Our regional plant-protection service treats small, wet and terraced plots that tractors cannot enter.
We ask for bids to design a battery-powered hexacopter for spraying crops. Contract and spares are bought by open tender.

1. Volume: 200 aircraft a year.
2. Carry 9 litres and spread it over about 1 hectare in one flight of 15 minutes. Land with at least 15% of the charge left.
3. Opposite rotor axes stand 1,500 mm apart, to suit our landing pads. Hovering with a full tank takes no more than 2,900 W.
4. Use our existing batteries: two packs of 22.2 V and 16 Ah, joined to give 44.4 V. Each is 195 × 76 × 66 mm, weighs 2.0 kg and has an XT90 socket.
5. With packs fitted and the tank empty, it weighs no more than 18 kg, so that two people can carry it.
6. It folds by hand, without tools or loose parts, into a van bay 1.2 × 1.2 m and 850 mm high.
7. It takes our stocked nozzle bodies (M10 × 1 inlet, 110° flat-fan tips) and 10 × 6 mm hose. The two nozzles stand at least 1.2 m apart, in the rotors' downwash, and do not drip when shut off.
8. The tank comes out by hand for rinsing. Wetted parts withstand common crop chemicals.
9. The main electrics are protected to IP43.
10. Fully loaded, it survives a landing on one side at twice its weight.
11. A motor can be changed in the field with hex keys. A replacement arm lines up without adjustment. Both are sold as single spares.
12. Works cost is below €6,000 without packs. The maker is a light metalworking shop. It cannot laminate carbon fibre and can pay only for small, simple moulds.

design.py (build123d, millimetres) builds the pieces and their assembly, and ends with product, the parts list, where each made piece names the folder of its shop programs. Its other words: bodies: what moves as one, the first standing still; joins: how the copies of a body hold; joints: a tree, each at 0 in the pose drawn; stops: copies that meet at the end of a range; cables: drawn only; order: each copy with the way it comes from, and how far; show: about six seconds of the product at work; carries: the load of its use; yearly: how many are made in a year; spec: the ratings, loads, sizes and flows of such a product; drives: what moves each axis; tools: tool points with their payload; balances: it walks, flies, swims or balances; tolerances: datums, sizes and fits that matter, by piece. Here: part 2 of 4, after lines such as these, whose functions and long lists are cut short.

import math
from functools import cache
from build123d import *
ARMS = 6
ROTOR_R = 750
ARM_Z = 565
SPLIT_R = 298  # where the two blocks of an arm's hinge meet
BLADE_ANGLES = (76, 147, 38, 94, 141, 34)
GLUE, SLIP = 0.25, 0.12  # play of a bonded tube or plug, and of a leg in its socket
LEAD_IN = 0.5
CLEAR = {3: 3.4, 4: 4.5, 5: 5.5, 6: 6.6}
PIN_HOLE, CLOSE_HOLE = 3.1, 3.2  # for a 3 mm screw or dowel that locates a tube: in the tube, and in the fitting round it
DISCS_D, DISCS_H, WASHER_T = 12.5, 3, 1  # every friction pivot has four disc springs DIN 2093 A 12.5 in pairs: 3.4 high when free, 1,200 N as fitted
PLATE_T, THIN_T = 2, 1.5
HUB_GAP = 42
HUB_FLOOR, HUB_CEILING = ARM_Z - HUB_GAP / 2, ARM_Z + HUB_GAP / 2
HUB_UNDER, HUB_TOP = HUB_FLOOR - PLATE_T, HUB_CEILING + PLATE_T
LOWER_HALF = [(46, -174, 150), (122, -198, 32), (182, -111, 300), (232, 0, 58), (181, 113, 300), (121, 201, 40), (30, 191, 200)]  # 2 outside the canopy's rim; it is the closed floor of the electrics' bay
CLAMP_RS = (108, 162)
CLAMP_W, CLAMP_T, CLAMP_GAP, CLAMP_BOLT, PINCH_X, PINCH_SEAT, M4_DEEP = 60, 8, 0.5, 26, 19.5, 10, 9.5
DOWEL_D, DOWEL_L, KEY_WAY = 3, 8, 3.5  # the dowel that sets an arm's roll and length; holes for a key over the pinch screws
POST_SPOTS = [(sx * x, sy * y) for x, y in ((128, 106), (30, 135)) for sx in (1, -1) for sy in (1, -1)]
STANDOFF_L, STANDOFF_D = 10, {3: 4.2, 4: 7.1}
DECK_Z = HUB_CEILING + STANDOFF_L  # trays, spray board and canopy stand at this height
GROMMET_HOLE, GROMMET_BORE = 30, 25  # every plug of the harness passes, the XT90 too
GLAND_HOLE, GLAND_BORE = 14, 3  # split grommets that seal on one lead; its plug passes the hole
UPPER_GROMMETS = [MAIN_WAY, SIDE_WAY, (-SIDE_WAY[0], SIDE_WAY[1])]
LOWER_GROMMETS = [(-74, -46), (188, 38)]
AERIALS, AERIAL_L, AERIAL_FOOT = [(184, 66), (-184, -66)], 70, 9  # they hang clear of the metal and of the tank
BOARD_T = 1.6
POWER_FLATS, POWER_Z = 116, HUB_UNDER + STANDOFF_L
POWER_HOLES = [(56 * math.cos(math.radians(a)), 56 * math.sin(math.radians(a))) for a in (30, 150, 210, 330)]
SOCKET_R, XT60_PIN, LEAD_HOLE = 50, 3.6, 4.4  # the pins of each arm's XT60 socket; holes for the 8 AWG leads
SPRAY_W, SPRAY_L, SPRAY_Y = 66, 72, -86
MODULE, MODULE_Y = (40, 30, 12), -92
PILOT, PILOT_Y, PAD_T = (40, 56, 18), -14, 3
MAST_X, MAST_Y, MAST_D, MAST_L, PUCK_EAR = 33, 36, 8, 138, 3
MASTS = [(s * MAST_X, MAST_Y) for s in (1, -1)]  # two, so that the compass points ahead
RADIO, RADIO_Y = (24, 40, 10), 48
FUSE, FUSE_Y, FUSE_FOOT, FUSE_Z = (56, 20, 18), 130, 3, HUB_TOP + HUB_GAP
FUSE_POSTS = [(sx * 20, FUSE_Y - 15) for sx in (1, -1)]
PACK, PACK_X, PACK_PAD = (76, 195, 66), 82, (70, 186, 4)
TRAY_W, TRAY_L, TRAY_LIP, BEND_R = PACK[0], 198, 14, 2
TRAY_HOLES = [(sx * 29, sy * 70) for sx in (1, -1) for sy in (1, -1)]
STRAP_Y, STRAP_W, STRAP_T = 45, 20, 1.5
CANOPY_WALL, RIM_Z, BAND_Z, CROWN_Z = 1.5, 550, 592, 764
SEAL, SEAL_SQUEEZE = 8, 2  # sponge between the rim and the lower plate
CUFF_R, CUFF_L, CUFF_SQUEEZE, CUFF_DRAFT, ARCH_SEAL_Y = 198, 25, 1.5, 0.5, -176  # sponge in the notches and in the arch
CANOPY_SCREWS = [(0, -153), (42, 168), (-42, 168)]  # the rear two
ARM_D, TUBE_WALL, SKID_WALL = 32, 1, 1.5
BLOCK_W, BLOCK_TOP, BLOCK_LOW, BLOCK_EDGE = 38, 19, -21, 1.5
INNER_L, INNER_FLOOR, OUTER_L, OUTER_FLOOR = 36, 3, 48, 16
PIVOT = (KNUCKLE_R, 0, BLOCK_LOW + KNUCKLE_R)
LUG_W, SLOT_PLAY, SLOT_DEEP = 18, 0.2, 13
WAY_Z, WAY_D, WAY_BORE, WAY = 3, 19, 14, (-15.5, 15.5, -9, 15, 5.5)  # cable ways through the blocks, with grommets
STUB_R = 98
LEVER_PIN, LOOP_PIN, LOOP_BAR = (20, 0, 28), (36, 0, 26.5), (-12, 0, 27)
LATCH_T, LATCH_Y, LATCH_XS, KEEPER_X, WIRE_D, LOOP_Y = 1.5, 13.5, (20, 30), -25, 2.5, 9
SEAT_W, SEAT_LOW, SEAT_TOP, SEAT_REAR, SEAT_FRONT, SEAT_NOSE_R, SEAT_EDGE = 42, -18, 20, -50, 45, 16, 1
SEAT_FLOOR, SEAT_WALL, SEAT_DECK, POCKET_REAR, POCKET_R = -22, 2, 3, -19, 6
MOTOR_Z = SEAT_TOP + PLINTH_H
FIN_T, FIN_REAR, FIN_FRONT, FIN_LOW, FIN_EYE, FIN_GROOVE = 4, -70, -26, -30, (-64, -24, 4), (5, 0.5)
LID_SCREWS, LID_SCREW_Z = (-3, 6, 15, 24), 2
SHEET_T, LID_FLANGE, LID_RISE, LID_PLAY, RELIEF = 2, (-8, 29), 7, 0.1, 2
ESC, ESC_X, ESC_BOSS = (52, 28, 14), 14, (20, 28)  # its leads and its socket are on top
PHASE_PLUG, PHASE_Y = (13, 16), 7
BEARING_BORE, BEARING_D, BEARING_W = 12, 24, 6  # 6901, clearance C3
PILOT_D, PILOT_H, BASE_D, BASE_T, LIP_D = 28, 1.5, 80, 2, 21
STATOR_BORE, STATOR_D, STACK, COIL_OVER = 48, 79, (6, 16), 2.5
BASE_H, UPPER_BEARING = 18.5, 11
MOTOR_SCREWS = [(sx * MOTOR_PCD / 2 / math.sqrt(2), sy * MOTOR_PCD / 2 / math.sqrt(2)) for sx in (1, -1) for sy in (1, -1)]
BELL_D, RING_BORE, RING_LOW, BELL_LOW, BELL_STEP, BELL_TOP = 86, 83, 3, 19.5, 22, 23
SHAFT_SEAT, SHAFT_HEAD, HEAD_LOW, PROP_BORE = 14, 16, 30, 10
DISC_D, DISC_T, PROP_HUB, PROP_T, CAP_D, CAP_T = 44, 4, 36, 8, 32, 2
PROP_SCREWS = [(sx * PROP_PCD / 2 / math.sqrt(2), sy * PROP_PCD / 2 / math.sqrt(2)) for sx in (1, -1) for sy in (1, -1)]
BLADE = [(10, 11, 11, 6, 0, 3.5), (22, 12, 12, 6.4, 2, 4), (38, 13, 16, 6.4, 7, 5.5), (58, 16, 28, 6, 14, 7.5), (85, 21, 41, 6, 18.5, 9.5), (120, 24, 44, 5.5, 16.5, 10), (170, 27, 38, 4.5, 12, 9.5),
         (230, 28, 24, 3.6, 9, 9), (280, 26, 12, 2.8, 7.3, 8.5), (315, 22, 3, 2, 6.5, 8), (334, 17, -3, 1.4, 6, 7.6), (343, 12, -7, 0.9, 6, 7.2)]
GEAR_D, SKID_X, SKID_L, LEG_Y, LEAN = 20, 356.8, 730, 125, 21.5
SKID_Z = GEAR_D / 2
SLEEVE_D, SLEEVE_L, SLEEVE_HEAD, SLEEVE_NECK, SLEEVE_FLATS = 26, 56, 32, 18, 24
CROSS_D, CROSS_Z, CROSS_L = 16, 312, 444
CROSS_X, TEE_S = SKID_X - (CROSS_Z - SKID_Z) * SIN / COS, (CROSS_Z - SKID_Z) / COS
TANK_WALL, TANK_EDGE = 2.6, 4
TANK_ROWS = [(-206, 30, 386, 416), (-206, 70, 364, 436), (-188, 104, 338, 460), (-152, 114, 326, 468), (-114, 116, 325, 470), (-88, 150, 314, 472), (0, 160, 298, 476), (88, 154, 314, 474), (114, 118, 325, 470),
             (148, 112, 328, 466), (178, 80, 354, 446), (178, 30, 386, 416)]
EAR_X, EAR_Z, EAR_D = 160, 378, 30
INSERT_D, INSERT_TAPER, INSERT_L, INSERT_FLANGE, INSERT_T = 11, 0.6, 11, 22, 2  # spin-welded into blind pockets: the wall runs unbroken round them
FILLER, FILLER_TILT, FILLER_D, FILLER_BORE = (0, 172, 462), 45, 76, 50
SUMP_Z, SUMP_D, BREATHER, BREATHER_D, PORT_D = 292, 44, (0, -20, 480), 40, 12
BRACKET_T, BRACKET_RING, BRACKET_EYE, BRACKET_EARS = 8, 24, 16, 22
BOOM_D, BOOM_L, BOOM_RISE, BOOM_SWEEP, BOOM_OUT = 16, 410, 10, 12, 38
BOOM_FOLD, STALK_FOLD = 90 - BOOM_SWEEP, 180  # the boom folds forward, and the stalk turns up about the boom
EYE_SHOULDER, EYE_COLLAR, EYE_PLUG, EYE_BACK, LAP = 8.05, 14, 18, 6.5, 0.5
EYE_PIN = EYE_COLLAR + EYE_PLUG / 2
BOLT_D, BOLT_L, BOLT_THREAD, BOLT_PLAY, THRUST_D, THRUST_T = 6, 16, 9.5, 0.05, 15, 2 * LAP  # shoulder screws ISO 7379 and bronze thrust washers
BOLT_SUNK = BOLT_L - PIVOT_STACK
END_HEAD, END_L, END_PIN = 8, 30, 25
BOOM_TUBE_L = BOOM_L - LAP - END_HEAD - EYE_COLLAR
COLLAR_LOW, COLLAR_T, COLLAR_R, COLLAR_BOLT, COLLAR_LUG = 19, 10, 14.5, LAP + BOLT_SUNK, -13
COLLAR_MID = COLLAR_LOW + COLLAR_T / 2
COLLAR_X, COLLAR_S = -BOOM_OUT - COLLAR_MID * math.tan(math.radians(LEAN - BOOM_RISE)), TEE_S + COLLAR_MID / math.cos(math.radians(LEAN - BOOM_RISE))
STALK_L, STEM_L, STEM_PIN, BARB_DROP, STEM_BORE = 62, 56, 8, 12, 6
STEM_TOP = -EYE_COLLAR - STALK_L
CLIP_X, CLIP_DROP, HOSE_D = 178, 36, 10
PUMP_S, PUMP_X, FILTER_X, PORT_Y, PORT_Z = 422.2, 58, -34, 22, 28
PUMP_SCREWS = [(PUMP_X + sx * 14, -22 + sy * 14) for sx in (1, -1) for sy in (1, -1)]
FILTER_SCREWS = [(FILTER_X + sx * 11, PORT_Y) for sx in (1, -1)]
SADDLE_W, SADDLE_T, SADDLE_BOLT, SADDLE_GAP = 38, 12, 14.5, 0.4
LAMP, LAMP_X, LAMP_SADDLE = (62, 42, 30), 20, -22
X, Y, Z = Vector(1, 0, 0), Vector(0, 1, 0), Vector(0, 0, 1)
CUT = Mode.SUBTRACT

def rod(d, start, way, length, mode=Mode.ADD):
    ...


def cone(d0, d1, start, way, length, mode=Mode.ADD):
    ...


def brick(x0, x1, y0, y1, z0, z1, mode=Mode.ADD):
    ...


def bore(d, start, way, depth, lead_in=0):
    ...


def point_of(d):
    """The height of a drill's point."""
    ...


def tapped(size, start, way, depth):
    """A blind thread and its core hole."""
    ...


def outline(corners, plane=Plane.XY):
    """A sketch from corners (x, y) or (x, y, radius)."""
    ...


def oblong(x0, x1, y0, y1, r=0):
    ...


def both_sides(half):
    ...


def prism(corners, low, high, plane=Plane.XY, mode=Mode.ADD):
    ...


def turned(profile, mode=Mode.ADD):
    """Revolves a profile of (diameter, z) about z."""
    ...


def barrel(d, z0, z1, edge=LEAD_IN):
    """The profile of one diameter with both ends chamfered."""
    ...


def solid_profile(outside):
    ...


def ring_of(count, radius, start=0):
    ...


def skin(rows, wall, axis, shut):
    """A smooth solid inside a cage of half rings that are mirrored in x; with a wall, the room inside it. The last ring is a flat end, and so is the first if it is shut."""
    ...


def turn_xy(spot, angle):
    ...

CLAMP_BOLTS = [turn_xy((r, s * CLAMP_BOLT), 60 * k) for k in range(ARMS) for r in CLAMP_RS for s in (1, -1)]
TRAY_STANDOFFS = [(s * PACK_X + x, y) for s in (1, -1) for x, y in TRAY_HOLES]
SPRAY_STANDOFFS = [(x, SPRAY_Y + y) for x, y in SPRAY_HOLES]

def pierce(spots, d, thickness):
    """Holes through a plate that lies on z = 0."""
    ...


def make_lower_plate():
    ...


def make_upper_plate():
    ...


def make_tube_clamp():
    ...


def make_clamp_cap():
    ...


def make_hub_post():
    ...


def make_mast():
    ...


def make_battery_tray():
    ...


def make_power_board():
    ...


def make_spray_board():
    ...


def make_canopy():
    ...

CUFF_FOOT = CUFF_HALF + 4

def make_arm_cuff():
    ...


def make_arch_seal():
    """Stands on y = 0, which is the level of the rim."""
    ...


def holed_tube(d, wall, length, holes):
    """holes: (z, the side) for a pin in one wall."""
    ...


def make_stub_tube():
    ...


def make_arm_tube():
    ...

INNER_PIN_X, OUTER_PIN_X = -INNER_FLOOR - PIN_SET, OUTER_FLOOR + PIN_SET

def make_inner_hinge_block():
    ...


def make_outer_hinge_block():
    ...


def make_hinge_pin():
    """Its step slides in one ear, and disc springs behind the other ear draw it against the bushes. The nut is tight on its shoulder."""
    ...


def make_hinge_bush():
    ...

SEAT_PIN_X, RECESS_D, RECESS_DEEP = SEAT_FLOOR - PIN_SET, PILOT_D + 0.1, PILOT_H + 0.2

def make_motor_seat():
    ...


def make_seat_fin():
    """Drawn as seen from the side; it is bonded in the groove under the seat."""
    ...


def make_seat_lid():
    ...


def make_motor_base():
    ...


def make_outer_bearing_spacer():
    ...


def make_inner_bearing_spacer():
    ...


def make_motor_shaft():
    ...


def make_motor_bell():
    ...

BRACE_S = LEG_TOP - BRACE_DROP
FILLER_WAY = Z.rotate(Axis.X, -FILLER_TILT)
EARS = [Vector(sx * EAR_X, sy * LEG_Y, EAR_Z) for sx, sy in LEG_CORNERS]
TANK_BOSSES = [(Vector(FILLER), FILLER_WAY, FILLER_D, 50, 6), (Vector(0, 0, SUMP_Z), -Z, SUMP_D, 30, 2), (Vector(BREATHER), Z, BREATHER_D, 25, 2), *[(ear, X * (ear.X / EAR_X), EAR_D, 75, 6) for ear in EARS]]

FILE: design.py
@cache
def tank_body(wall):
    """The tank's outside or, with a wall, the room for the liquid."""
    rows = []
    for y, half, low, high in TANK_ROWS:
        mid, h = (low + high) / 2, (high - low) / 2
        rows.append([(0, y, high), (0.48 * half, y, high), (0.9 * half, y, mid + 0.7 * h), (1.02 * half, y, mid), (0.88 * half, y, mid - 0.68 * h), (0.42 * half, y, low + 0.06 * h), (0, y, low)])
    with BuildPart() as body:
        add(skin(rows, wall, Y, True))
        for top, way, d, depth, blend in TANK_BOSSES:
            cone(d - 2 * wall, d - 2 * wall + 0.14 * (depth - wall), top - way * wall, -way, depth - wall)
            fillet(body.edges().filter_by(GeomType.CIRCLE).sort_by_distance(top)[0], TANK_EDGE - wall)
            flank = body.faces().filter_by(GeomType.CONE).sort_by_distance(top)[0]
            fillet([edge for edge in flank.edges() if edge.geom_type not in (GeomType.LINE, GeomType.CIRCLE)], blend + wall)
        for ear in EARS:
            inward = Plane(ear, x_dir=Y, z_dir=X * (-ear.X / EAR_X))
            if wall:
                sock = Solid.make_cylinder(INSERT_D / 2 + wall, INSERT_L + wall, inward)
                add(sock.fillet(wall, [sock.edges().filter_by(GeomType.CIRCLE).sort_by_distance(ear)[-1]]), mode=CUT)
            else:
                cone(INSERT_D, INSERT_D - INSERT_TAPER, ear, inward.z_dir, INSERT_L, CUT)
    return body.part


@cache
def make_tank():
    outside, room = tank_body(0), tank_body(TANK_WALL)
    with BuildPart() as tank:
        add(outside)
        add(room, mode=CUT)
        bore(FILLER_BORE, FILLER, -FILLER_WAY, 10)
        bore(PORT_D, (0, 0, SUMP_Z), Z, 10)
        bore(PORT_D, BREATHER, -Z, 10)
    return tank.part


BRACKET_H, SLIT = EAR_Z - CROSS_Z, 1
BRACKET_SCREW, BRACKET_SLOTS = -17.5, [(18, 35), (39, 55)]
BRACKET_OUTLINE = [(-6, -BRACKET_EARS, 2), (6, -BRACKET_EARS, 2), (6, -12, 4.5), (BRACKET_RING / 2, -6, 10), (BRACKET_RING / 2, 6, 10), (BRACKET_EYE / 2, 14, 10), (BRACKET_EYE / 2, BRACKET_H + BRACKET_EYE / 2, BRACKET_EYE / 2),
                   (-BRACKET_EYE / 2, BRACKET_H + BRACKET_EYE / 2, BRACKET_EYE / 2), (-BRACKET_EYE / 2, 14, 10), (-BRACKET_RING / 2, 6, 10), (-BRACKET_RING / 2, -6, 10), (-6, -12, 4.5)]


@cache
def make_tank_bracket():
    with BuildPart() as bracket:
        prism(BRACKET_OUTLINE, 0, BRACKET_T)
        pierce([(0, 0)], CROSS_D, BRACKET_T)
        pierce([(0, BRACKET_H)], CLEAR[5], BRACKET_T)
        for low, high in BRACKET_SLOTS:
            prism(oblong(-4, 4, low, high, 4), 0, BRACKET_T, mode=CUT)
        brick(-SLIT / 2, SLIT / 2, -BRACKET_EARS, 0, 0, BRACKET_T, CUT)
        bore(CLEAR[3], (0, BRACKET_SCREW, BRACKET_T / 2), X, 10)
        bore(3, (0, BRACKET_SCREW, BRACKET_T / 2), -X, 10)
        bore(CLOSE_HOLE, (BRACKET_RING, 0, BRACKET_T / 2), -X, 2 * BRACKET_RING)
    return bracket.part


SADDLE_BACK = GEAR_D + 4
SADDLE_OUTLINE = [(-SADDLE_W / 2, SADDLE_GAP), (-GEAR_D / 2, SADDLE_GAP), (-GEAR_D / 2, GEAR_D, GEAR_D / 2), (GEAR_D / 2, GEAR_D, GEAR_D / 2), (GEAR_D / 2, SADDLE_GAP), (SADDLE_W / 2, SADDLE_GAP),
                  (SADDLE_W / 2, 16, 3), (8, SADDLE_BACK, 10), (-8, SADDLE_BACK, 10), (-SADDLE_W / 2, 16, 3)]
SADDLE_THREAD = 9


@cache
def make_saddle_clamp():
    """Draws a 20 mm tube against a plate that lies on y = 0. The plate is its spring: 0.3 N m on the locked screws, which leaves the gap open."""
    with BuildPart() as saddle:
        prism(SADDLE_OUTLINE, -SADDLE_T / 2, SADDLE_T / 2)
        for s in (1, -1):
            tapped(4, (s * SADDLE_BOLT, SADDLE_GAP, 0), Y, SADDLE_THREAD)
    return saddle.part


PUMP_SADDLE_BOLTS = [(sx * LEG_Y + s * SADDLE_BOLT, 0) for sx in (1, -1) for s in (1, -1)]
LAMP_SADDLE_BOLTS = [(LAMP_SADDLE, s * SADDLE_BOLT) for s in (1, -1)]


@cache
def make_pump_plate():
    with BuildPart() as plate:
        prism(both_sides([(84, -46, 8), (112, -14, 8), (LEG_Y + 22, -14, 6), (LEG_Y + 22, 14, 6), (112, 14, 8), (90, 36, 8)]), 0, PLATE_T)
        for window in (oblong(-78, -14, -34, 8, 8), oblong(-4, 32, -34, 24, 8)):
            prism(window, 0, PLATE_T, mode=CUT)
        pierce(PUMP_SADDLE_BOLTS + PUMP_SCREWS + FILTER_SCREWS, CLEAR[4], PLATE_T)
    return plate.part


@cache
def make_lamp_plate():
    with BuildPart() as plate:
        prism(oblong(LAMP_SADDLE - 8, LAMP_X + LAMP[0] / 2, -22, 22, 4), 0, PLATE_T)
        pierce(LAMP_SADDLE_BOLTS, CLEAR[4], PLATE_T)
    return plate.part


# ---- Booms

COLLAR_WAY = Z.rotate(Axis.Y, BOOM_RISE - LEAN)  # the leg, seen from the boom's pivot
COLLAR_TOP, COLLAR_EARS, COLLAR_SCREW, COLLAR_BORE = COLLAR_LOW + COLLAR_T, 24, 19.5, 10.5
# The flat that faces along the boom is its working stop; the neck's front side is its folded stop.
LUG_NOSE = [(BOOM_D / 2 * math.tan(math.radians(BOOM_FOLD / 2)), -BOOM_D / 2, BOOM_D / 2), (*turn_xy((BOOM_D / 2, 12), -BOOM_SWEEP), 1.5)]
COLLAR_OUTLINE = [*LUG_NOSE, (COLLAR_X + 6, COLLAR_R, 4.5), (COLLAR_X + 6, COLLAR_EARS, 2), (COLLAR_X - 6, COLLAR_EARS, 2), (COLLAR_X - 6, COLLAR_R - 0.5, 4.5), (COLLAR_X - COLLAR_R, 8, 10),
                  (COLLAR_X - COLLAR_R, -COLLAR_R, COLLAR_R), (COLLAR_X + 10, -COLLAR_R, 10), (COLLAR_X + 22, -BOOM_D / 2, 6)]


def boom_collar(side):
    with BuildPart() as collar:
        prism([(x, side * y, r) for x, y, r in COLLAR_OUTLINE], LAP, COLLAR_TOP)
        brick(-100, COLLAR_LUG, -50, 50, 0, COLLAR_LOW, CUT)
        bore(GEAR_D, (-BOOM_OUT, 0, 0), COLLAR_WAY, 50)
        brick(COLLAR_X - SLIT / 2, COLLAR_X + SLIT / 2, *sorted((0, side * 30)), COLLAR_LOW, COLLAR_TOP, CUT)
        bore(CLEAR[3], (COLLAR_X, side * COLLAR_SCREW, COLLAR_MID), -X, 8)
        bore(3, (COLLAR_X, side * COLLAR_SCREW, COLLAR_MID), X, 8)
        bore(3, (COLLAR_X, 0, COLLAR_MID), Y * -side, GEAR_D)
        bore(BOLT_D + BOLT_PLAY, (0, 0, 0), Z, COLLAR_TOP)
        bore(COLLAR_BORE, (0, 0, COLLAR_BOLT), Z, COLLAR_TOP)
    return collar.part


@cache
def make_left_boom_collar():
    return boom_collar(1)


@cache
def make_right_boom_collar():
    return boom_collar(-1)


PLUG_D, PIN_DEEP = BOOM_D - 2 * TUBE_WALL - GLUE, 6.5
EYE_PROFILE = [(BOOM_D, -BOOM_D / 2), (BOOM_D, EYE_COLLAR), (PLUG_D, EYE_COLLAR), (PLUG_D, EYE_COLLAR + EYE_PLUG - LEAD_IN), (PLUG_D - 1, EYE_COLLAR + EYE_PLUG)]


@cache
def make_boom_eye():
    """A half-lap eye: its plug points along z, its bolt along x."""
    with BuildPart() as eye:
        turned(solid_profile(EYE_PROFILE))
        prism([(-BOOM_D / 2, 0), (-BOOM_D / 2, -BOOM_D / 2, BOOM_D / 2), (BOOM_D / 2, -BOOM_D / 2, BOOM_D / 2), (BOOM_D / 2, 0), (BOOM_D, 0), (BOOM_D, -BOOM_D), (-BOOM_D, -BOOM_D), (-BOOM_D, 0)], -BOOM_D, BOOM_D, Plane.YZ, CUT)
        brick(-LAP, BOOM_D, -BOOM_D, BOOM_D, -BOOM_D, EYE_SHOULDER, CUT)
        brick(-BOOM_D, -EYE_BACK, -BOOM_D, BOOM_D, -BOOM_D, EYE_SHOULDER, CUT)
        bore(BOLT_D + BOLT_PLAY, (0, 0, 0), -X, BOOM_D)
        tapped(3, (PLUG_D / 2, 0, EYE_PIN), -X, PIN_DEEP)
    return eye.part


# The stalk's eye swings round the head's round side, and stops on its two flats.
END_OUTLINE = both_sides([(BOOM_D / 2, -BOOM_D / 2, 0.5), (BOOM_D / 2, BOOM_D / 2, BOOM_D / 2)])
END_PROFILE = [(PLUG_D, END_HEAD), (PLUG_D, END_L - LEAD_IN), (PLUG_D - 1, END_L)]


@cache
def make_boom_end():
    """Its plug points along z, into the boom; the elbow's bolt is tight on the floor of its counterbore."""
    with BuildPart() as end:
        prism(END_OUTLINE, 0, END_HEAD)
        turned(solid_profile(END_PROFILE))
        tapped(5, (0, 0, BOLT_SUNK), Z, BOLT_THREAD + 1.5)
        bore(BOLT_D + BOLT_PLAY, (0, 0, 0), Z, BOLT_SUNK, 0.3)
        bore(3, (BOOM_D, 0, END_PIN), -X, 2 * BOOM_D)
    return end.part


BOOM_HOLES = [(EYE_PIN - EYE_COLLAR, X), (BOOM_TUBE_L + END_HEAD - END_PIN, X)]
STALK_HOLES = [(STEM_PIN, -X), (STALK_L + EYE_COLLAR - EYE_PIN, -X)]


@cache
def make_boom_tube():
    return holed_tube(BOOM_D, TUBE_WALL, BOOM_TUBE_L, BOOM_HOLES)


@cache
def make_stalk_tube():
    return holed_tube(BOOM_D, TUBE_WALL, STALK_L, STALK_HOLES)


STEM_THREAD, STEM_FLAT, BARB_THREAD = 8, 7, 9  # M10 x 1, the nozzle body's inlet
STEM_PROFILE = [(9, -STEM_L - STEM_THREAD), (10, -STEM_L - STEM_THREAD + LEAD_IN), (10, -STEM_L), (BOOM_D, -STEM_L), (BOOM_D, 0), (PLUG_D, 0), (PLUG_D, 14.5), (PLUG_D - 1, 15)]
STEM_DEEP = STEM_L + STEM_THREAD - BARB_DROP + 4


@cache
def make_nozzle_stem():
    with BuildPart() as stem:
        turned(solid_profile(STEM_PROFILE))
        turned([(8.6, -STEM_L), (11, -STEM_L), (11, -STEM_L - 2), (8.6, -STEM_L - 2)], CUT)
        bore(STEM_BORE, (0, 0, -STEM_L - STEM_THREAD), Z, STEM_DEEP)
        cone(STEM_BORE, 0, (0, 0, STEM_DEEP - STEM_L - STEM_THREAD), Z, point_of(STEM_BORE), CUT)
        brick(-BOOM_D, -STEM_FLAT, -BOOM_D, BOOM_D, -BARB_DROP - 6, -BARB_DROP + 6, CUT)
        tapped(6, (-STEM_FLAT, 0, -BARB_DROP), X, BARB_THREAD)
        tapped(3, (-PLUG_D / 2, 0, STEM_PIN), X, PIN_DEEP)
    return stem.part


# ---- Bought pieces

def hex_socket(flats, top, depth):
    prism(ring_of(6, flats / math.sqrt(3)), top - depth, top, mode=CUT)


@cache
def cap_screw(d, length):
    head = {3: 5.5, 4: 7, 5: 8.5}[d]
    with BuildPart() as screw:
        turned(solid_profile([(0.76 * d, -length), (d, 0.12 * d - length), (d, 0), (head, 0), (head, 0.9 * d), (0.9 * head, d)]))
        hex_socket({3: 2.5, 4: 3, 5: 4}[d], d, 0.55 * d)
    return screw.part


@cache
def button_screw(d, length):
    with BuildPart() as screw:
        turned(solid_profile([(0.76 * d, -length), (d, 0.12 * d - length), (d, 0), (1.9 * d, 0), (1.9 * d, 0.08 * d), (1.72 * d, 0.22 * d), (1.3 * d, 0.43 * d), (0.8 * d, 0.55 * d)]))
        hex_socket({3: 2, 4: 2.5, 5: 3}[d], 0.55 * d, 0.33 * d)
    return screw.part


@cache
def tapping_screw(d, length):
    with BuildPart() as screw:
        turned(solid_profile([(0.2 * d, -length), (d, 0.8 * d - length), (d, 0), (1.9 * d, 0), (1.9 * d, 0.48 * d), (1.24 * d, 0.83 * d)]))
        with PolarLocations(0, 2, angular_range=180):
            add(Solid.make_box(3, 0.7, 2, Plane((-1.5, -0.35, 1))), mode=CUT)
    return screw.part


@cache
def thumb_screw(d, length):
    with BuildPart() as screw:
        turned(solid_profile([(0.76 * d, -length), (d, 0.12 * d - length), (d, 0), (2 * d, 0), (2 * d, 4), *barrel(3 * d, 4, 9, 1)]))
        add([Solid.make_cylinder(0.6, 5, Plane((x, y, 4))) for x, y in ring_of(12, 1.5 * d + 0.1)], mode=CUT)
    return screw.part


@cache
def shoulder_screw():
    end = -BOLT_L - BOLT_THREAD
    with BuildPart() as screw:
        turned(solid_profile([(4, end), (5, end + LEAD_IN), (5, -BOLT_L), (BOLT_D - 0.02, -BOLT_L), (BOLT_D - 0.02, 0), (10, 0), (10, 4), (9, 4.5)]))
        hex_socket(3, 4.5, 2.5)
    return screw.part


@cache
def disc_springs():
    hole, pair = 6.2, 1.4
    with BuildPart() as discs:
        turned([(hole, 0), (DISCS_D, DISCS_H / 2 - pair), (DISCS_D, DISCS_H / 2 + pair), (hole, DISCS_H), (hole, DISCS_H - pair), (DISCS_D - 1, DISCS_H / 2), (hole, pair)])
    return discs.part


@cache
def dowel():
    with BuildPart() as pin:
        turned(solid_profile(barrel(DOWEL_D, 0, DOWEL_L, 0.3)))
    return pin.part


@cache
def o_ring(hole, cord):
    with BuildPart() as seal:
        Torus((hole + cord) / 2, cord / 2)
    return seal.part


@cache
def thin_nut(d=6, flats=10, high=3):
    with BuildPart() as nut:
        prism(ring_of(6, flats / math.sqrt(3)), 0, high)
        bore(d, (0, 0, 0), Z, high)
    return nut.part


@cache
def lock_nut(d):
    flats, body, high = {3: (5.5, 2.4, 4), 5: (8, 4.7, 6.2)}[d]
    with BuildPart() as nut:
        prism(ring_of(6, flats / math.sqrt(3)), 0, body)
        cone(0.94 * flats, 0.8 * flats, (0, 0, body), Z, high - body)
        bore(d, (0, 0, 0), Z, high)
    return nut.part


@cache
def ring(hole, d, high):
    return holed_tube(d, (d - hole) / 2, high, [])


@cache
def grommet(way, hole, wall, flange=4):
    lip = 1.5
    with BuildPart() as rubber:
        turned([(way, -lip), (hole + flange - 1, -lip), (hole + flange, 0), (hole, 0), (hole, wall), (hole + flange, wall), (hole + flange - 1, wall + lip), (way, wall + lip)])
    return rubber.part


def make_rim_seal():
    """A strip, as it lies along the lower plate's edge and pressed down under the arms."""
    with BuildPart() as seal:
        with BuildSketch():
            add(outline(both_sides(LOWER_HALF)))
            offset(amount=-SEAL, mode=CUT)
        extrude(amount=SEAL)
        with PolarLocations(0, ARMS):
            add(Solid.make_box(ROTOR_R, 2 * CUFF_FOOT, SEAL, Plane((0, -CUFF_FOOT, SEAL - SEAL_SQUEEZE))), mode=CUT)
    return seal.part


def make_stator():
    """36 wound teeth."""
    low, high = STACK
    with BuildPart() as stator:
        rod(STATOR_D, (0, 0, low), Z, high - low)
        bore(STATOR_BORE, (0, 0, low), Z, high - low)
        with PolarLocations(0, 36):
            add(Solid.make_box(9, 4.4, high - low + 2 * COIL_OVER, Plane((28, -2.2, low - COIL_OVER))))
        with PolarLocations(0, 36, 5):
            add(Solid.make_box(3, 1.4, high - low, Plane((37, -0.7, low))), mode=CUT)
    return stator.part


def make_magnet_ring():
    """A steel ring with 42 magnets."""
    with BuildPart() as magnets:
        rod(BELL_D, (0, 0, RING_LOW), Z, BELL_STEP - RING_LOW)
        bore(RING_BORE, (0, 0, RING_LOW), Z, BELL_STEP)
        with PolarLocations(0, 42):
            add(Solid.make_box(2, 4.6, STACK[1] - STACK[0], Plane((STATOR_D / 2 + 0.4, -2.3, STACK[0]))))
    return magnets.part


def propeller(hand):
    """Two cambered blades along x; hand 1 turns anticlockwise, seen from above."""
    sections = []
    for r, ahead, behind, thick, angle, nose in BLADE:
        chord, camber, slope = ahead + behind, min(angle / 8, 1), math.tan(math.radians(angle))
        spots = [(f, side * thick * t / 2 + camber * 0.12 * chord * f * (1 - f)) for side, run in ((1, -1), (-1, 1)) for f, t in [(0, 0), (0.03, 0.45), (0.12, 0.8), (0.32, 1), (0.58, 0.8), (0.82, 0.42), (1, 0.12)][::run]]
        points = [Vector(r, hand * (ahead - f * chord), nose - f * chord * slope + z) for f, z in spots[:6] + spots[7:]]
        sections.append(Wire([Edge.make_spline(points, parameters=list(range(len(points)))), Edge.make_line(points[-1], points[0])]))
    blade = Solid.make_loft(sections)
    with BuildPart() as prop:
        rod(PROP_HUB, (0, 0, 0), Z, PROP_T)
        with PolarLocations(0, 2):
            add(blade)
        pierce([(0, 0)], PROP_BORE, PROP_T)
        pierce(PROP_SCREWS, 3.2, PROP_T)
    return prop.part


LATCH_TOP = BLOCK_TOP + LATCH_T
HANDLE = Plane((58, 0, LEVER_PIN[2] - 0.5), x_dir=X.rotate(Axis.Y, -10), z_dir=Z.rotate(Axis.Y, -10))


def make_latch_base():
    x, _, z = LEVER_PIN
    with BuildPart() as base:
        prism(oblong(14, 46, -16.5, 16.5, 3), BLOCK_TOP, LATCH_TOP)
        prism([(x - 4, LATCH_TOP), (x + 4, LATCH_TOP), (x + 4, z + 4, 4), (x - 4, z + 4, 4)], -2.4, 2.4, Plane.XZ)
        brick(14, x - 4.5, -6, 6, LATCH_TOP, z + 4)  # stops the open lever
        brick(44, 46, -6, 6, LATCH_TOP, z - 4.5)  # stops the shut lever, past centre
        bore(3.1, (x, -5, z), Y, 10)
        pierce([(at, s * LATCH_Y) for at in LATCH_XS for s in (1, -1)], CLEAR[3], LATCH_TOP)
    return base.part


def make_latch_lever():
    x, _, z = LEVER_PIN
    with BuildPart() as lever:
        prism([(x - 4, z - 4, 4), (x, z - 4), (x + 4, z - 4.5), (52, z - 4.5), (60, z - 1.2), (60, z + 0.9), (52, z + 4.5), (x, z + 4.5), (x, z + 4), (x - 4, z + 4, 4)], -6, 6, Plane.XZ)
        add(HANDLE * Solid.make_box(37, 9, 2, Plane((-2, -4.5, -1))))
        brick(x - 5, x + 9, -2.5, 2.5, z - 6, z + 6, CUT)
        rod(3, (x, -6, z), Y, 12)
        bore(4.1, Vector(LOOP_PIN) - Y * 7, Y, 14)
        rod(3, (44, 0, z + 4), Z, 11)  # the safety catch
        rod(6, (44, 0, z + 15), Z, 4)
    return lever.part


def make_latch_grip():
    with BuildPart() as grip:
        prism(oblong(3, 38, -6, 6, 3), -2.4, 2.4, HANDLE)
        add(HANDLE * Solid.make_box(37, 9, 2, Plane((-2, -4.5, -1))), mode=CUT)
    return grip.part


def make_latch_loop():
    """A U-bolt; the lock nuts behind its trunnion set the latch's draw, to 300 N."""
    pin, bar = Vector(LOOP_PIN), Vector(LOOP_BAR)
    way = (pin - bar).normalized()
    end = pin + way * 8
    with BuildPart() as loop:
        with BuildLine() as path:
            FilletPolyline(end - Y * LOOP_Y, bar - Y * LOOP_Y, bar + Y * LOOP_Y, end + Y * LOOP_Y, radius=4)
        with BuildSketch(Plane(end - Y * LOOP_Y, z_dir=-way)):
            Circle(WIRE_D / 2)
        sweep(path=path.line)
        rod(4, pin - Y * LOOP_Y, Y, 2 * LOOP_Y)
        for s in (1, -1):
            rod(5, pin + Y * (s * 6.2), Y * s, 5.6)
            prism(ring_of(6, 5 / math.sqrt(3), 30), 2.2, 5.5, Plane(pin + Y * (s * LOOP_Y), x_dir=Y, z_dir=way))
    return loop.part


def make_latch_keeper():
    """Its close holes pass the pull to the screws' shanks."""
    x, z = LOOP_BAR[0] + WIRE_D / 2, LOOP_BAR[2] + WIRE_D / 2
    with BuildPart() as keeper:
        prism(oblong(KEEPER_X - 5, x + 4, -16.5, 16.5, 3), BLOCK_TOP, LATCH_TOP)
        prism([(x, LATCH_TOP), (x + 3.5, LATCH_TOP), (x + 3.5, z + 2.6, 3), (x - 2.5, z + 2.6), (x - 2.5, z + 0.7), (x, z + 0.7)], -3, 3, Plane.XZ)
        pierce([(KEEPER_X, s * LATCH_Y) for s in (1, -1)], CLOSE_HOLE, LATCH_TOP)
    return keeper.part


@cache
def case(width, length, high, radius=3, edge=1):
    """A potted or moulded unit that stands on z = 0."""
    with BuildPart() as unit:
        prism(oblong(-width / 2, width / 2, -length / 2, length / 2, radius), 0, high)
        if edge:
            chamfer(unit.edges().group_by(Axis.Z)[-1], edge)
    return unit.part


XT60_H, XT60_FACE, XT60_END, PLUG_GRIP = 8.2, 7.7, 24, 0.05


def xt60_nose(over):
    side = 6.9 + over
    return [(-side, 0.8), (side, 0.8), (side, 7.4), (2 - side, 7.4), (-side, 5.4)]


def make_xt60_socket():
    with BuildPart() as socket:
        brick(-2, XT60_FACE, -7.75, 7.75, 0, XT60_H)
        prism(xt60_nose(PLUG_GRIP), XT60_FACE, 15.3, Plane.YZ)
    return socket.part


def make_xt60_plug():
    with BuildPart() as plug:
        brick(XT60_FACE, XT60_END, -7.75, 7.75, 0, XT60_H)
        prism(xt60_nose(0), XT60_FACE, 15.5, Plane.YZ, CUT)
    return plug.part


ESC_Z = SEAT_LOW + SHEET_T
ESC_TOP = ESC_Z + ESC[2]
PHASE_Z = ESC_TOP + PHASE_PLUG[0] / 2 + 1


def phase_nose(over):
    r = 4 + over
    return [(PHASE_Y - r, PHASE_Z - r, 1), (PHASE_Y + r, PHASE_Z - r, 1), (PHASE_Y + r, PHASE_Z + r, 3.5), (PHASE_Y - r, PHASE_Z + r, 3.5)]


def make_speed_controller():
    rear, front = ESC_BOSS
    with BuildPart() as unit:
        with Locations((ESC_X, 0, ESC_Z)):
            add(case(*ESC))
        brick(rear, front, -11, 13, ESC_TOP, ESC_TOP + 5)
        rod(PHASE_PLUG[0], (rear, PHASE_Y, PHASE_Z), X, front - rear)
        prism(phase_nose(PLUG_GRIP), rear - 7, rear, Plane.YZ)
    return unit.part


def make_phase_plug():
    with BuildPart() as plug:
        rod(PHASE_PLUG[0], (ESC_BOSS[0], PHASE_Y, PHASE_Z), -X, PHASE_PLUG[1])
        prism(phase_nose(0), ESC_BOSS[0] - 7.2, ESC_BOSS[0], Plane.YZ, CUT)
    return plug.part


XT90_Z, XT90_L = 40, 22


def xt90_nose(over):
    side = 9.5 + over
    return [(-side, XT90_Z - 4), (side, XT90_Z - 4), (side, XT90_Z + 4), (2.5 - side, XT90_Z + 4), (-side, XT90_Z + 1.5)]


def make_battery_pack():
    with BuildPart() as pack:
        prism(oblong(-PACK[0] / 2, PACK[0] / 2, 0, PACK[2], 4), -PACK[1] / 2, PACK[1] / 2, Plane.XZ)
        prism(xt90_nose(PLUG_GRIP), -PACK[1] / 2 - 10, -PACK[1] / 2, Plane.XZ)
    return pack.part


def make_pack_plug():
    with BuildPart() as plug:
        brick(-10.5, 10.5, PACK[1] / 2, PACK[1] / 2 + XT90_L, XT90_Z - 5, XT90_Z + 5)
        prism(xt90_nose(0), -PACK[1] / 2 - 10.2, -PACK[1] / 2, Plane.XZ, CUT)
    return plug.part


def make_pack_pad():
    """Foam, as it lies over the heads of the tray's screws."""
    with BuildPart() as pad:
        add(case(*PACK_PAD, edge=0))
        pierce(TRAY_HOLES, 6.5, 2)
    return pad.part


def make_pack_strap():
    top, w = THIN_T + PACK_PAD[2] + PACK[2], TRAY_W / 2
    with BuildPart() as strap:
        prism([(-w - STRAP_T, -STRAP_T, STRAP_T), (w + STRAP_T, -STRAP_T, STRAP_T), (w + STRAP_T, top + STRAP_T, 5.5), (-w - STRAP_T, top + STRAP_T, 5.5)], -STRAP_W / 2, STRAP_W / 2, Plane.XZ)
        prism([(-w, 0), (w, 0), (w, top, 4), (-w, top, 4)], -STRAP_W, STRAP_W, Plane.XZ, CUT)
    return strap.part


def make_main_fuse():
    with BuildPart() as holder:
        with Locations((0, FUSE_Y)):
            add(case(*FUSE))
        prism(oblong(-FUSE[0] / 2 + 3, FUSE[0] / 2 - 3, FUSE_Y - 20, FUSE_Y, 3), 0, FUSE_FOOT)
        pierce(FUSE_POSTS, CLEAR[4], FUSE_FOOT)
    return holder.part


def make_satellite_receiver():
    with BuildPart() as puck:
        turned(solid_profile([(54, 0), (56, 1), (56, 10), (46, 15)]))
        prism(oblong(-MAST_X - 6, MAST_X + 6, -6, 6, 6), 0, PUCK_EAR)
        pierce([(s * MAST_X, 0) for s in (1, -1)], CLEAR[4], PUCK_EAR)
    return puck.part


def make_aerial():
    with BuildPart() as aerial:
        turned(solid_profile([(6, -AERIAL_L), (8, 2 - AERIAL_L), (10, -4), (10, 0), (6, 0), (6, AERIAL_FOOT)]))
        prism(ring_of(6, 11 / math.sqrt(3)), -4, 0)
    return aerial.part


def make_status_lamp():
    """A back and a cover with a lens, held together by four screws."""
    (w, h, deep), seam = LAMP, 10
    with BuildPart() as lamp:
        add(case(w, h, deep, 4, 2))
        prism(oblong(-w, w, -h, h), seam, seam + 0.8, mode=CUT)
        prism(oblong(0.6 - w / 2, w / 2 - 0.6, 0.6 - h / 2, h / 2 - 0.6, 3.4), seam, seam + 0.8)
        with Locations((0, 0, deep)):
            add(case(w - 22, h - 14, 2, 5))
        for x, y in [(sx * (w / 2 - 6), sy * (h / 2 - 6)) for sx in (1, -1) for sy in (1, -1)]:
            bore(5, (x, y, deep), -Z, 1.5)
            cone(4, 3, (x, y, deep - 1.5), Z, 1.3)
    return lamp.part


def make_skid_plug():
    """Its two ribs are larger than the skid's bore."""
    tube_bore = GEAR_D - 2 * SKID_WALL
    ribs = [(tube_bore + over, z - drop) for z in (-2, -7) for over, drop in ((-1, 0), (0.6, 0), (0.6, 2), (-1, 4))]
    with BuildPart() as plug:
        turned([(0, 3), (GEAR_D - 3, 3), (GEAR_D, 1.5), (GEAR_D, 0), (tube_bore - 1, 0), *ribs, (15, -12), (12, -12), (12, 0), (0, 0)])
    return plug.part


def make_tank_insert():
    with BuildPart() as insert:
        rod(INSERT_FLANGE, (0, 0, 0), Z, INSERT_T)
        cone(INSERT_D, INSERT_D - INSERT_TAPER, (0, 0, 0), -Z, INSERT_L)
        bore(5, (0, 0, INSERT_T), -Z, INSERT_L)
    return insert.part


NECK_D = 56


def make_filler_neck():
    with BuildPart() as neck:
        turned([(44, -6), (FILLER_BORE, -6), (FILLER_BORE, 0), (68, 0), (68, 3), (NECK_D, 3), (NECK_D, 20), (44, 20)])
    return neck.part


def make_filler_cap():
    with BuildPart() as cap:
        turned([(0, 20), (NECK_D, 20), (NECK_D, 6), (64, 6), (64, 22), (61, 24), (0, 24)])
        add([Solid.make_cylinder(4, 20, Plane((x, y, 5))) for x, y in ring_of(12, 34.5)], mode=CUT)
    return cap.part


def make_tank_breather():
    with BuildPart() as breather:
        turned(solid_profile([(PORT_D, -6), (PORT_D, 0), (30, 0), (30, 2), (14, 3), (14, 7), (12, 8)]))
        bore(3, (0, 0, -6), Z, 12)
        bore(2, (-8, 0, 4.8), X, 16)
    return breather.part


BARB_D, BARB_BORE, BARB_L, OUTLET_DROP, BARB_REACH = 9, 6, 14, 22, 22
OUTLET_L, OUTLET_BORE, OUTLET_CATCH = 12, 11, 9
NUT_D, NUT_L = 14, 9


def hose_port(start, way, reach):
    """A spigot that ends in the union nut which clamps the hose."""
    rod(BARB_D, start, way, reach)
    rod(NUT_D, Vector(start) + way * (reach - NUT_L), way, NUT_L)


def clip_jaws(d, half):
    """Opens a ring on the x axis into a clip, drawn as sprung onto a tube of diameter d."""
    bore(d, (-half, 0, 0), X, 2 * half)
    prism([(0, 0), (0.85 * d, 0.6 * d), (0, 2 * d), (-0.85 * d, 0.6 * d)], -half, half, Plane.YZ, CUT)


def make_tank_outlet():
    """A dry-break socket with a thumb latch."""
    with BuildPart() as outlet:
        turned(solid_profile([(18, -OUTLET_L), (20, 1 - OUTLET_L), (20, -3), (32, -3), (32, 0), (PORT_D, 0), (PORT_D, TANK_WALL)]))
        brick(8, 15, -5, 5, -OUTLET_CATCH - 1, -OUTLET_CATCH + 3)
        bore(8, (0, 0, TANK_WALL), -Z, OUTLET_L)
        bore(OUTLET_BORE, (0, 0, -OUTLET_L), Z, OUTLET_L - 2)
        bore(OUTLET_BORE + 1.2, (0, 0, -OUTLET_CATCH), Z, 2.5)
    return outlet.part


def make_outlet_plug():
    stem, catch = OUTLET_BORE - 0.05, 0.05 - OUTLET_CATCH
    with BuildPart() as plug:
        turned(solid_profile([(14, -OUTLET_DROP - 8), (16, -OUTLET_DROP - 6), (16, -OUTLET_L), (stem, -OUTLET_L), (stem, catch), (stem + 0.9, catch), (stem, catch + 2), (stem, -2.1)]))
        hose_port((0, 0, -OUTLET_DROP), -X, BARB_REACH)
        bore(7, (0, 0, 0), -Z, OUTLET_DROP + 4)
        bore(BARB_BORE, (0, 0, -OUTLET_DROP), -X, BARB_REACH)
    return plug.part


HOSE_TEE_X, HOSE_TEE_DROP = -60, 21


def make_hose_tee():
    """With a clip for the cross tube."""
    centre = Vector(0, 0, -HOSE_TEE_DROP)
    with BuildPart() as tee:
        rod(CROSS_D + 4, (-5, 0, 0), X, 10)
        brick(-5, 5, -6.5, 6.5, -HOSE_TEE_DROP - 6.5, -6)
        for way in (X, -X, -Y):
            hose_port(centre + way * 5, way, BARB_REACH - 5)
        clip_jaws(CROSS_D, 5)
        bore(BARB_BORE, centre - X * BARB_REACH, X, 2 * BARB_REACH)
        bore(BARB_BORE - 1, centre, -Y, BARB_REACH)
    return tee.part


def make_hose_clip():
    with BuildPart() as clip:
        rod(BOOM_D + 3, (-3, 0, 0), X, 6)
        rod(HOSE_D + 4, (-3, 0, -CLIP_DROP), X, 6)
        brick(-3, 3, -1.5, 1.5, -CLIP_DROP, 0)
        clip_jaws(BOOM_D, 3)
        bore(HOSE_D + 1, (-3, 0, -CLIP_DROP), X, 6)
    return clip.part


def make_hose_barb():
    with BuildPart() as barb:
        turned(solid_profile([(5.2, -4), (6, -3.6), (6, 0), (BARB_D, 0), (BARB_D, BARB_L - NUT_L), (NUT_D, BARB_L - NUT_L), (NUT_D, BARB_L)]))
        prism(ring_of(6, 5.7), 0, 4)
        bore(3, (0, 0, -4), Z, BARB_L + 4)
    return barb.part


VALVE_L, GASKET_T, GASKET_SEAT = 36, 2, STEM_THREAD + 1.6  # the stem squeezes the gasket by a fifth
UNION_TOP, UNION_LIP, UNION_LOW, VALVE_AXIS = -0.5, -GASKET_SEAT - 2, -GASKET_SEAT - 4, -24
BAYONET = [(20, -VALVE_L - 8), (20, -VALVE_L - 5), (17, -VALVE_L - 5), (17, -VALVE_L)]

def make_nozzle_body():
    """Its side cap holds the anti-drip diaphragm."""
    with BuildPart() as body:
        turned(solid_profile([*BAYONET, (22, -VALVE_L), (22, UNION_LOW - 2), (19, UNION_LOW - 0.5), (10, UNION_LOW - 0.5), (10, UNION_LIP), (13, UNION_LIP), (13, -GASKET_SEAT)]))
        rod(17, (0, 0, VALVE_AXIS), X, 20)
        rod(25, (17, 0, VALVE_AXIS), X, 16)
        bore(5, (0, 0, 0), -Z, VALVE_L + 8)
    return body.part


def make_nozzle_nut():
    """The body is turned until its fan lies along the boom; this union nut then clamps it on the gasket."""
    with BuildPart() as nut:
        prism([(x, y, 1) for x, y in ring_of(6, 17 / math.sqrt(3))], UNION_LOW, UNION_TOP)
        bore(10, (0, 0, UNION_TOP), -Z, STEM_THREAD)
        bore(13.2, (0, 0, UNION_LIP), Z, UNION_TOP - STEM_THREAD - UNION_LIP)
        bore(10.2, (0, 0, UNION_LOW), Z, UNION_LIP - UNION_LOW)
    return nut.part


def make_nozzle_cap():
    with BuildPart() as cap:
        turned([*BAYONET, (25, -VALVE_L), (25, -VALVE_L - 14), (20, -VALVE_L - 20), (9, -VALVE_L - 21), (7, -VALVE_L - 30), (1.2, -VALVE_L - 30), (1.2, -VALVE_L - 26), (5, -VALVE_L - 22), (5, -VALVE_L - 8)])
        for s in (1, -1):
            brick(-2, 2, *sorted((s * 11, s * 16)), -VALVE_L - 13, -VALVE_L - 1)
    return cap.part


PUMP_PORT, FILTER_PORT, UNIT_THREAD = 36, 29, 9.5


def make_pump_case():
    with BuildPart() as pump:
        rod(42, (PUMP_X, -56, PORT_Z), Y, 60)
        prism(oblong(PUMP_X - 24, PUMP_X + 24, PORT_Z - 24, PORT_Z + 24, 10), -42, -2, Plane.XZ)
        brick(PUMP_X - 19, PUMP_X + 19, -42, -2, PLATE_T, PORT_Z - 12)
        cone(20, 18, (PUMP_X, 42, PORT_Z), Y, 10)
        for way in (X, -X):
            hose_port((PUMP_X, PORT_Y, PORT_Z), way, PUMP_PORT)
        bore(BARB_BORE, (PUMP_X - PUMP_PORT, PORT_Y, PORT_Z), X, 2 * PUMP_PORT)
        bore(26.6, (PUMP_X, -46.1, PORT_Z), Y, 38.2)
        bore(5.05, (PUMP_X, -56, PORT_Z), Y, 59)
        for x, y in PUMP_SCREWS:
            bore(4, (x, y, PLATE_T), Z, UNIT_THREAD)
    return pump.part


def make_pump_rotor():
    with BuildPart() as rotor:
        rod(26, (PUMP_X, -46, PORT_Z), Y, 38)
        rod(5, (PUMP_X, -55, PORT_Z), Y, 57)
    return rotor.part


def make_filter_head():
    with BuildPart() as head:
        prism(oblong(FILTER_X - 19, FILTER_X + 19, PLATE_T, PORT_Z + 19, 3), -PORT_Y - 11, -PORT_Y + 12, Plane.XZ)
        rod(28, (FILTER_X, PORT_Y - 12, PORT_Z), -Y, 10)
        for way in (X, -X):
            hose_port((FILTER_X, PORT_Y, PORT_Z), way, FILTER_PORT)
        for s, offset in ((-1, 10), (1, 0)):  # in outside the mesh, out from its middle
            bore(BARB_BORE, (FILTER_X + s * FILTER_PORT, PORT_Y, PORT_Z), X * -s, FILTER_PORT - offset + 3)
            bore(5, (FILTER_X + s * offset, PORT_Y, PORT_Z), -Y, 22)
        for x, y in FILTER_SCREWS:
            bore(4, (x, y, PLATE_T), Z, UNIT_THREAD)
    return head.part


def make_filter_bowl():
    """Unscrews by hand."""
    with BuildPart() as bowl:
        turned([(0, -58), (26, -58), (32, -52), (32, -12), (36, -12), (36, 0), (28, 0), (28, -51), (24, -55), (0, -55)])
    return bowl.part


# ---- Where everything stands

def facing(spot, way, x_dir=None):
    """A place whose z points along way."""
    return Plane(spot, x_dir=x_dir, z_dir=way).location


def each(frames, *places):
    return [frame * place for frame in frames for place in places or [Location()]]


def on_level(spots, z, way=Z):
    return [facing((x, y, z), way) for x, y in spots]


def spot(frame, *point):
    return [round(v, 3) for v in (frame * Pos(*point)).position]


def heading(frame, way):
    return [round(v, 5) for v in (frame * Pos(way)).position - frame.position]


WORLD = Location()
SPOKES = [Rot(0, 0, 60 * k) * Pos(0, 0, ARM_Z) for k in range(ARMS)]
CLAMPS, CAPS = [each(SPOKES, *[facing((r, 0, 0), X, Y * s) for r in CLAMP_RS]) for s in (-1, 1)]
HINGES = each(SPOKES, Pos(SPLIT_R, 0, 0))
PIN_ENDS = each(HINGES, facing(Vector(PIVOT) + Y * (BLOCK_W / 2), Y))
SEATS = each(SPOKES, Pos(ROTOR_R, 0, 0))
MOTORS = each(SEATS, Pos(0, 0, MOTOR_Z))
ROTORS = [motor * Rot(0, 0, angle - 60 * k) for k, (motor, angle) in enumerate(zip(MOTORS, BLADE_ANGLES))]
SOCKETS = each(SPOKES, Pos(SOCKET_R, 0, POWER_Z + BOARD_T - ARM_Z))
SIDES = [Location(), Rot(0, 0, 180)]  # left, right
SKIDS = each(SIDES, Pos(SKID_X, 0, SKID_Z) * Rot(0, -LEAN, 0))
LEGS = each(SKIDS, Pos(0, -LEG_Y, 0), Pos(0, LEG_Y, 0))  # left front, left rear, right rear, right front
BRACE_ENDS = [skid * facing((0, s * (LEG_Y - SLEEVE_FLATS / 2), BRACE_S), Y * -s, X) for skid in SKIDS for s in (-1, 1)]
TEES = each(SIDES, *[facing((CROSS_X, s * LEG_Y, CROSS_Z), -Y, X) for s in (-1, 1)])
BRACKETS = each(SIDES, *[facing((EAR_X + INSERT_T, s * LEG_Y, CROSS_Z), X, Y) for s in (-1, 1)])
TRAYS = [Pos(s * PACK_X, 0, DECK_Z) for s in (1, -1)]
PACKS = each(TRAYS, Pos(0, 0, THIN_T + PACK_PAD[2]))
HANDS = (1, -1)
BOOM_ROOTS = [side * Pos(CROSS_X, hand * LEG_Y, CROSS_Z) * Rot(0, -BOOM_RISE, 0) * Pos(BOOM_OUT, 0, 0) for side, hand in zip(SIDES, HANDS)]
BOOMS = [root * Rot(0, 0, -hand * BOOM_SWEEP) for root, hand in zip(BOOM_ROOTS, HANDS)]
STALKS = each(BOOMS, Pos(BOOM_L, 0, 0))
ROOT_PIVOTS = each(BOOM_ROOTS, facing((0, 0, LAP), -Z))  # z runs from the collar's face through washer, eye, washer and springs
ELBOWS = each(STALKS, facing((-LAP, 0, 0), X))  # the same, from the boom's end
STEMS = each(STALKS, Pos(0, 0, STEM_TOP))
NOZZLES = each(STEMS, Pos(0, 0, -STEM_L))
PUMP_PLATE = SKIDS[1] * facing((GEAR_D / 2, 0, PUMP_S), X, Y)
LAMP_PLATE = facing(Vector(spot(SKIDS[0], 0, 0, BRACE_S)) + X * (GEAR_D / 2), X, Y)
FILLER_PLACE = facing(FILLER, FILLER_WAY)

if __name__ == "__main__":
    clockwise, anticlockwise, bearing_levels = propeller(-1), propeller(1), (Pos(0, 0, -PILOT_H), Pos(0, 0, UPPER_BEARING))
    stator, magnet_ring, skid_plug, tank_insert, aerial, speed_controller, phase_plug = make_stator(), make_magnet_ring(), make_skid_plug(), make_tank_insert(), make_aerial(), make_speed_controller(), make_phase_plug()
    latch_base, latch_lever, latch_grip, latch_loop, latch_keeper = make_latch_base(), make_latch_lever(), make_latch_grip(), make_latch_loop(), make_latch_keeper()
    xt60_socket, xt60_plug, battery_pack, pack_plug, pack_pad, pack_strap = make_xt60_socket(), make_xt60_plug(), make_battery_pack(), make_pack_plug(), make_pack_pad(), make_pack_strap()
    hose_clip, hose_barb, nozzle_body, nozzle_nut, nozzle_cap = make_hose_clip(), make_hose_barb(), make_nozzle_body(), make_nozzle_nut(), make_nozzle_cap()
    assembly = Compound(children=[
        Pos(0, 0, HUB_UNDER) * make_lower_plate(),  # Lower plate-1
        Pos(0, 0, HUB_CEILING) * make_upper_plate(),  # Upper plate-1
        *[p * make_tube_clamp() for p in CLAMPS],  # Tube clamp
        *[p * make_clamp_cap() for p in CAPS],  # Clamp cap
        *[p * dowel() for p in each(CLAMPS[::2], facing((0, HUB_GAP / 2, 0), -Y))],  # Arm dowel
        *[p * cap_screw(3, 20) for p in each(CAPS, *[facing((s * PINCH_X, PINCH_SEAT, 0), Y) for s in (1, -1)])],  # Pinch screw, thread lock
        *[p * button_screw(4, 10) for p in on_level(CLAMP_BOLTS, HUB_UNDER, -Z) + on_level(CLAMP_BOLTS, HUB_TOP)],  # Plate screw, thread lock
        *[p * make_hub_post() for p in on_level(POST_SPOTS, HUB_FLOOR) + on_level(FUSE_POSTS, HUB_TOP)],  # Hub post
        *[p * button_screw(4, 10) for p in on_level(POST_SPOTS, HUB_UNDER, -Z) + on_level(POST_SPOTS, HUB_TOP) + on_level(MASTS + FUSE_POSTS, HUB_CEILING, -Z) + on_level(FUSE_POSTS, FUSE_Z + FUSE_FOOT) + on_level(MASTS, HUB_TOP + MAST_L + PUCK_EAR)],  # Post screw, thread lock
        *[p * ring(3, STANDOFF_D[3], STANDOFF_L) for p in on_level(POWER_HOLES, HUB_UNDER) + on_level(SPRAY_STANDOFFS + TRAY_STANDOFFS, HUB_CEILING)],  # Standoff
        *[p * ring(4, STANDOFF_D[4], STANDOFF_L) for p in on_level(CANOPY_SCREWS, HUB_CEILING)],  # Canopy standoff
        *[p * grommet(GROMMET_BORE, GROMMET_HOLE, PLATE_T) for p in on_level(UPPER_GROMMETS, HUB_CEILING)],  # Grommet
        *[p * grommet(GLAND_BORE, GLAND_HOLE, PLATE_T) for p in on_level(LOWER_GROMMETS, HUB_UNDER)],  # Sealing grommet
        *[p * aerial for p in on_level(AERIALS, HUB_UNDER)],  # Aerial
        *[p * thin_nut() for p in on_level(AERIALS, HUB_FLOOR)],  # Aerial nut, thread lock
        Pos(0, MODULE_Y, HUB_FLOOR) * case(*MODULE),  # Avionics supply-1
        Pos(0, 0, HUB_FLOOR) * make_rim_seal(),  # Rim seal-1
        facing((0, ARCH_SEAL_Y + SEAL, RIM_Z), -Y, X) * make_arch_seal(),  # Arch seal-1
        *[p * make_arm_cuff() for p in each(SPOKES, facing((CUFF_R, 0, 0), X, Y))],  # Arm cuff
        Pos(0, 0, FUSE_Z) * make_main_fuse(),  # Main fuse-1
        Pos(0, 0, POWER_Z) * make_power_board(),  # Power board-1
        Pos(0, SPRAY_Y, DECK_Z) * make_spray_board(),  # Spray board-1
        *[p * button_screw(3, 6) for p in on_level(POWER_HOLES, POWER_Z + BOARD_T) + on_level(SPRAY_STANDOFFS, DECK_Z + BOARD_T) + on_level(TRAY_STANDOFFS, DECK_Z + THIN_T)],  # Deck screw, thread lock
        *[p * xt60_socket for p in SOCKETS],  # Arm socket
        *[p * xt60_plug for p in SOCKETS],  # Arm plug
        Pos(0, PILOT_Y, HUB_TOP) * case(*PILOT[:2], PAD_T, edge=0),  # Damping pad-1
        Pos(0, PILOT_Y, HUB_TOP + PAD_T) * case(*PILOT),  # Flight controller-1
        Pos(0, RADIO_Y, HUB_TOP) * case(*RADIO),  # Radio receiver-1
        *[p * make_mast() for p in on_level(MASTS, HUB_TOP)],  # Mast
        Pos(0, MAST_Y, HUB_TOP + MAST_L) * make_satellite_receiver(),  # Satellite receiver-1
        *[p * make_battery_tray() for p in TRAYS],  # Battery tray
        *[p * pack_pad for p in each(TRAYS, Pos(0, 0, THIN_T))],  # Pack pad
        *[p * battery_pack for p in PACKS],  # Battery pack
        *[p * pack_plug for p in PACKS],  # Pack plug
        *[p * pack_strap for p in each(TRAYS, Pos(0, -STRAP_Y, 0), Pos(0, STRAP_Y, 0))],  # Pack strap
        Location() * make_canopy(),  # Canopy-1
        *[p * thumb_screw(4, 8) for p in on_level(CANOPY_SCREWS, DECK_Z + CANOPY_WALL)],  # Canopy thumb screw
        *[p * make_stub_tube() for p in each(SPOKES, facing((STUB_R, 0, 0), X, -Z))],  # Stub tube
        *[p * make_inner_hinge_block() for p in HINGES],  # Inner hinge block
        *[p * make_outer_hinge_block() for p in HINGES],  # Outer hinge block
        *[p * make_hinge_bush() for p in each(HINGES, *[facing(Vector(PIVOT) + Y * (s * LUG_W / 2), Y * s) for s in (1, -1)])],  # Hinge bush
        *[p * make_hinge_pin() for p in each(HINGES, facing(Vector(PIVOT) - Y * (BLOCK_W / 2), -Y))],  # Hinge pin
        *[p * disc_springs() for p in PIN_ENDS],  # Hinge disc springs
        *[p * ring(5.3, 10, WASHER_T) for p in each(PIN_ENDS, Pos(0, 0, DISCS_H))],  # Hinge washer
        *[p * lock_nut(5) for p in each(PIN_ENDS, Pos(0, 0, DISCS_H + WASHER_T))],  # Hinge nut
        *[p * grommet(WAY_BORE, WAY_D, INNER_FLOOR, 3) for p in each(HINGES, *[facing((x, 0, WAY_Z), X) for x in (-INNER_FLOOR, SLOT_DEEP)])],  # Hinge grommet
        *[p * button_screw(3, 6) for p in each(HINGES, facing((INNER_PIN_X, -BLOCK_W / 2, 0), -Y))],  # Stub screw, thread lock
        *[p * button_screw(3, 6) for p in each(HINGES, facing((OUTER_PIN_X, -BLOCK_W / 2, 0), -Y), facing((ROTOR_R - SPLIT_R + SEAT_PIN_X, -SEAT_W / 2, 0), -Y))],  # Tube screw, thread lock
        *[p * latch_base for p in HINGES],  # Latch base
        *[p * latch_lever for p in HINGES],  # Latch lever
        *[p * latch_grip for p in HINGES],  # Latch grip
        *[p * latch_loop for p in HINGES],  # Latch loop
        *[p * latch_keeper for p in HINGES],  # Latch keeper
        *[p * button_screw(3, 6) for p in each(HINGES, *on_level([(x, s * LATCH_Y) for x in LATCH_XS for s in (1, -1)], LATCH_TOP))],  # Latch screw, thread lock
        *[p * button_screw(3, 6) for p in each(HINGES, *on_level([(KEEPER_X, s * LATCH_Y) for s in (1, -1)], LATCH_TOP))],  # Keeper screw, thread lock
        *[p * make_arm_tube() for p in each(HINGES, facing((OUTER_FLOOR, 0, 0), X, -Z))],  # Arm tube
        *[p * make_motor_seat() for p in SEATS],  # Motor seat
        *[p * make_seat_fin() for p in each(SEATS, facing((0, FIN_T / 2, 0), -Y, X))],  # Seat fin
        *[p * make_seat_lid() for p in SEATS],  # Seat lid
        *[p * button_screw(3, 6) for p in each(SEATS, *[facing((x, s * SEAT_W / 2, LID_SCREW_Z), Y * s) for s in (1, -1) for x in LID_SCREWS])],  # Lid screw, thread lock
        *[p * speed_controller for p in SEATS],  # Speed controller
        *[p * phase_plug for p in SEATS],  # Phase plug
        *[p * make_motor_base() for p in MOTORS],  # Motor base
        *[p * cap_screw(4, 12) for p in each(SEATS, *on_level(MOTOR_SCREWS, SEAT_TOP - SEAT_DECK, -Z))],  # Motor screw, thread lock
        *[p * stator for p in MOTORS],  # Motor stator
        *[p * ring(16.4, BEARING_D, BEARING_W) for p in each(MOTORS, *bearing_levels)],  # Bearing outer ring
        *[p * ring(BEARING_BORE, 15.8, BEARING_W) for p in each(MOTORS, *bearing_levels)],  # Bearing inner ring
        *[p * make_outer_bearing_spacer() for p in each(MOTORS, Pos(0, 0, BEARING_W - PILOT_H))],  # Outer bearing spacer
        *[p * make_inner_bearing_spacer() for p in each(MOTORS, Pos(0, 0, BEARING_W - PILOT_H))],  # Inner bearing spacer
        *[p * make_motor_shaft() for p in ROTORS],  # Motor shaft
        *[p * ring(5.3, 15, 1.2) for p in each(ROTORS, facing((0, 0, -PILOT_H), -Z))],  # Shaft washer
        *[p * button_screw(5, 10) for p in each(ROTORS, facing((0, 0, -PILOT_H - 1.2), -Z))],  # Shaft screw, thread lock
        *[p * make_motor_bell() for p in ROTORS],  # Motor bell
        *[p * magnet_ring for p in ROTORS],  # Motor magnet ring
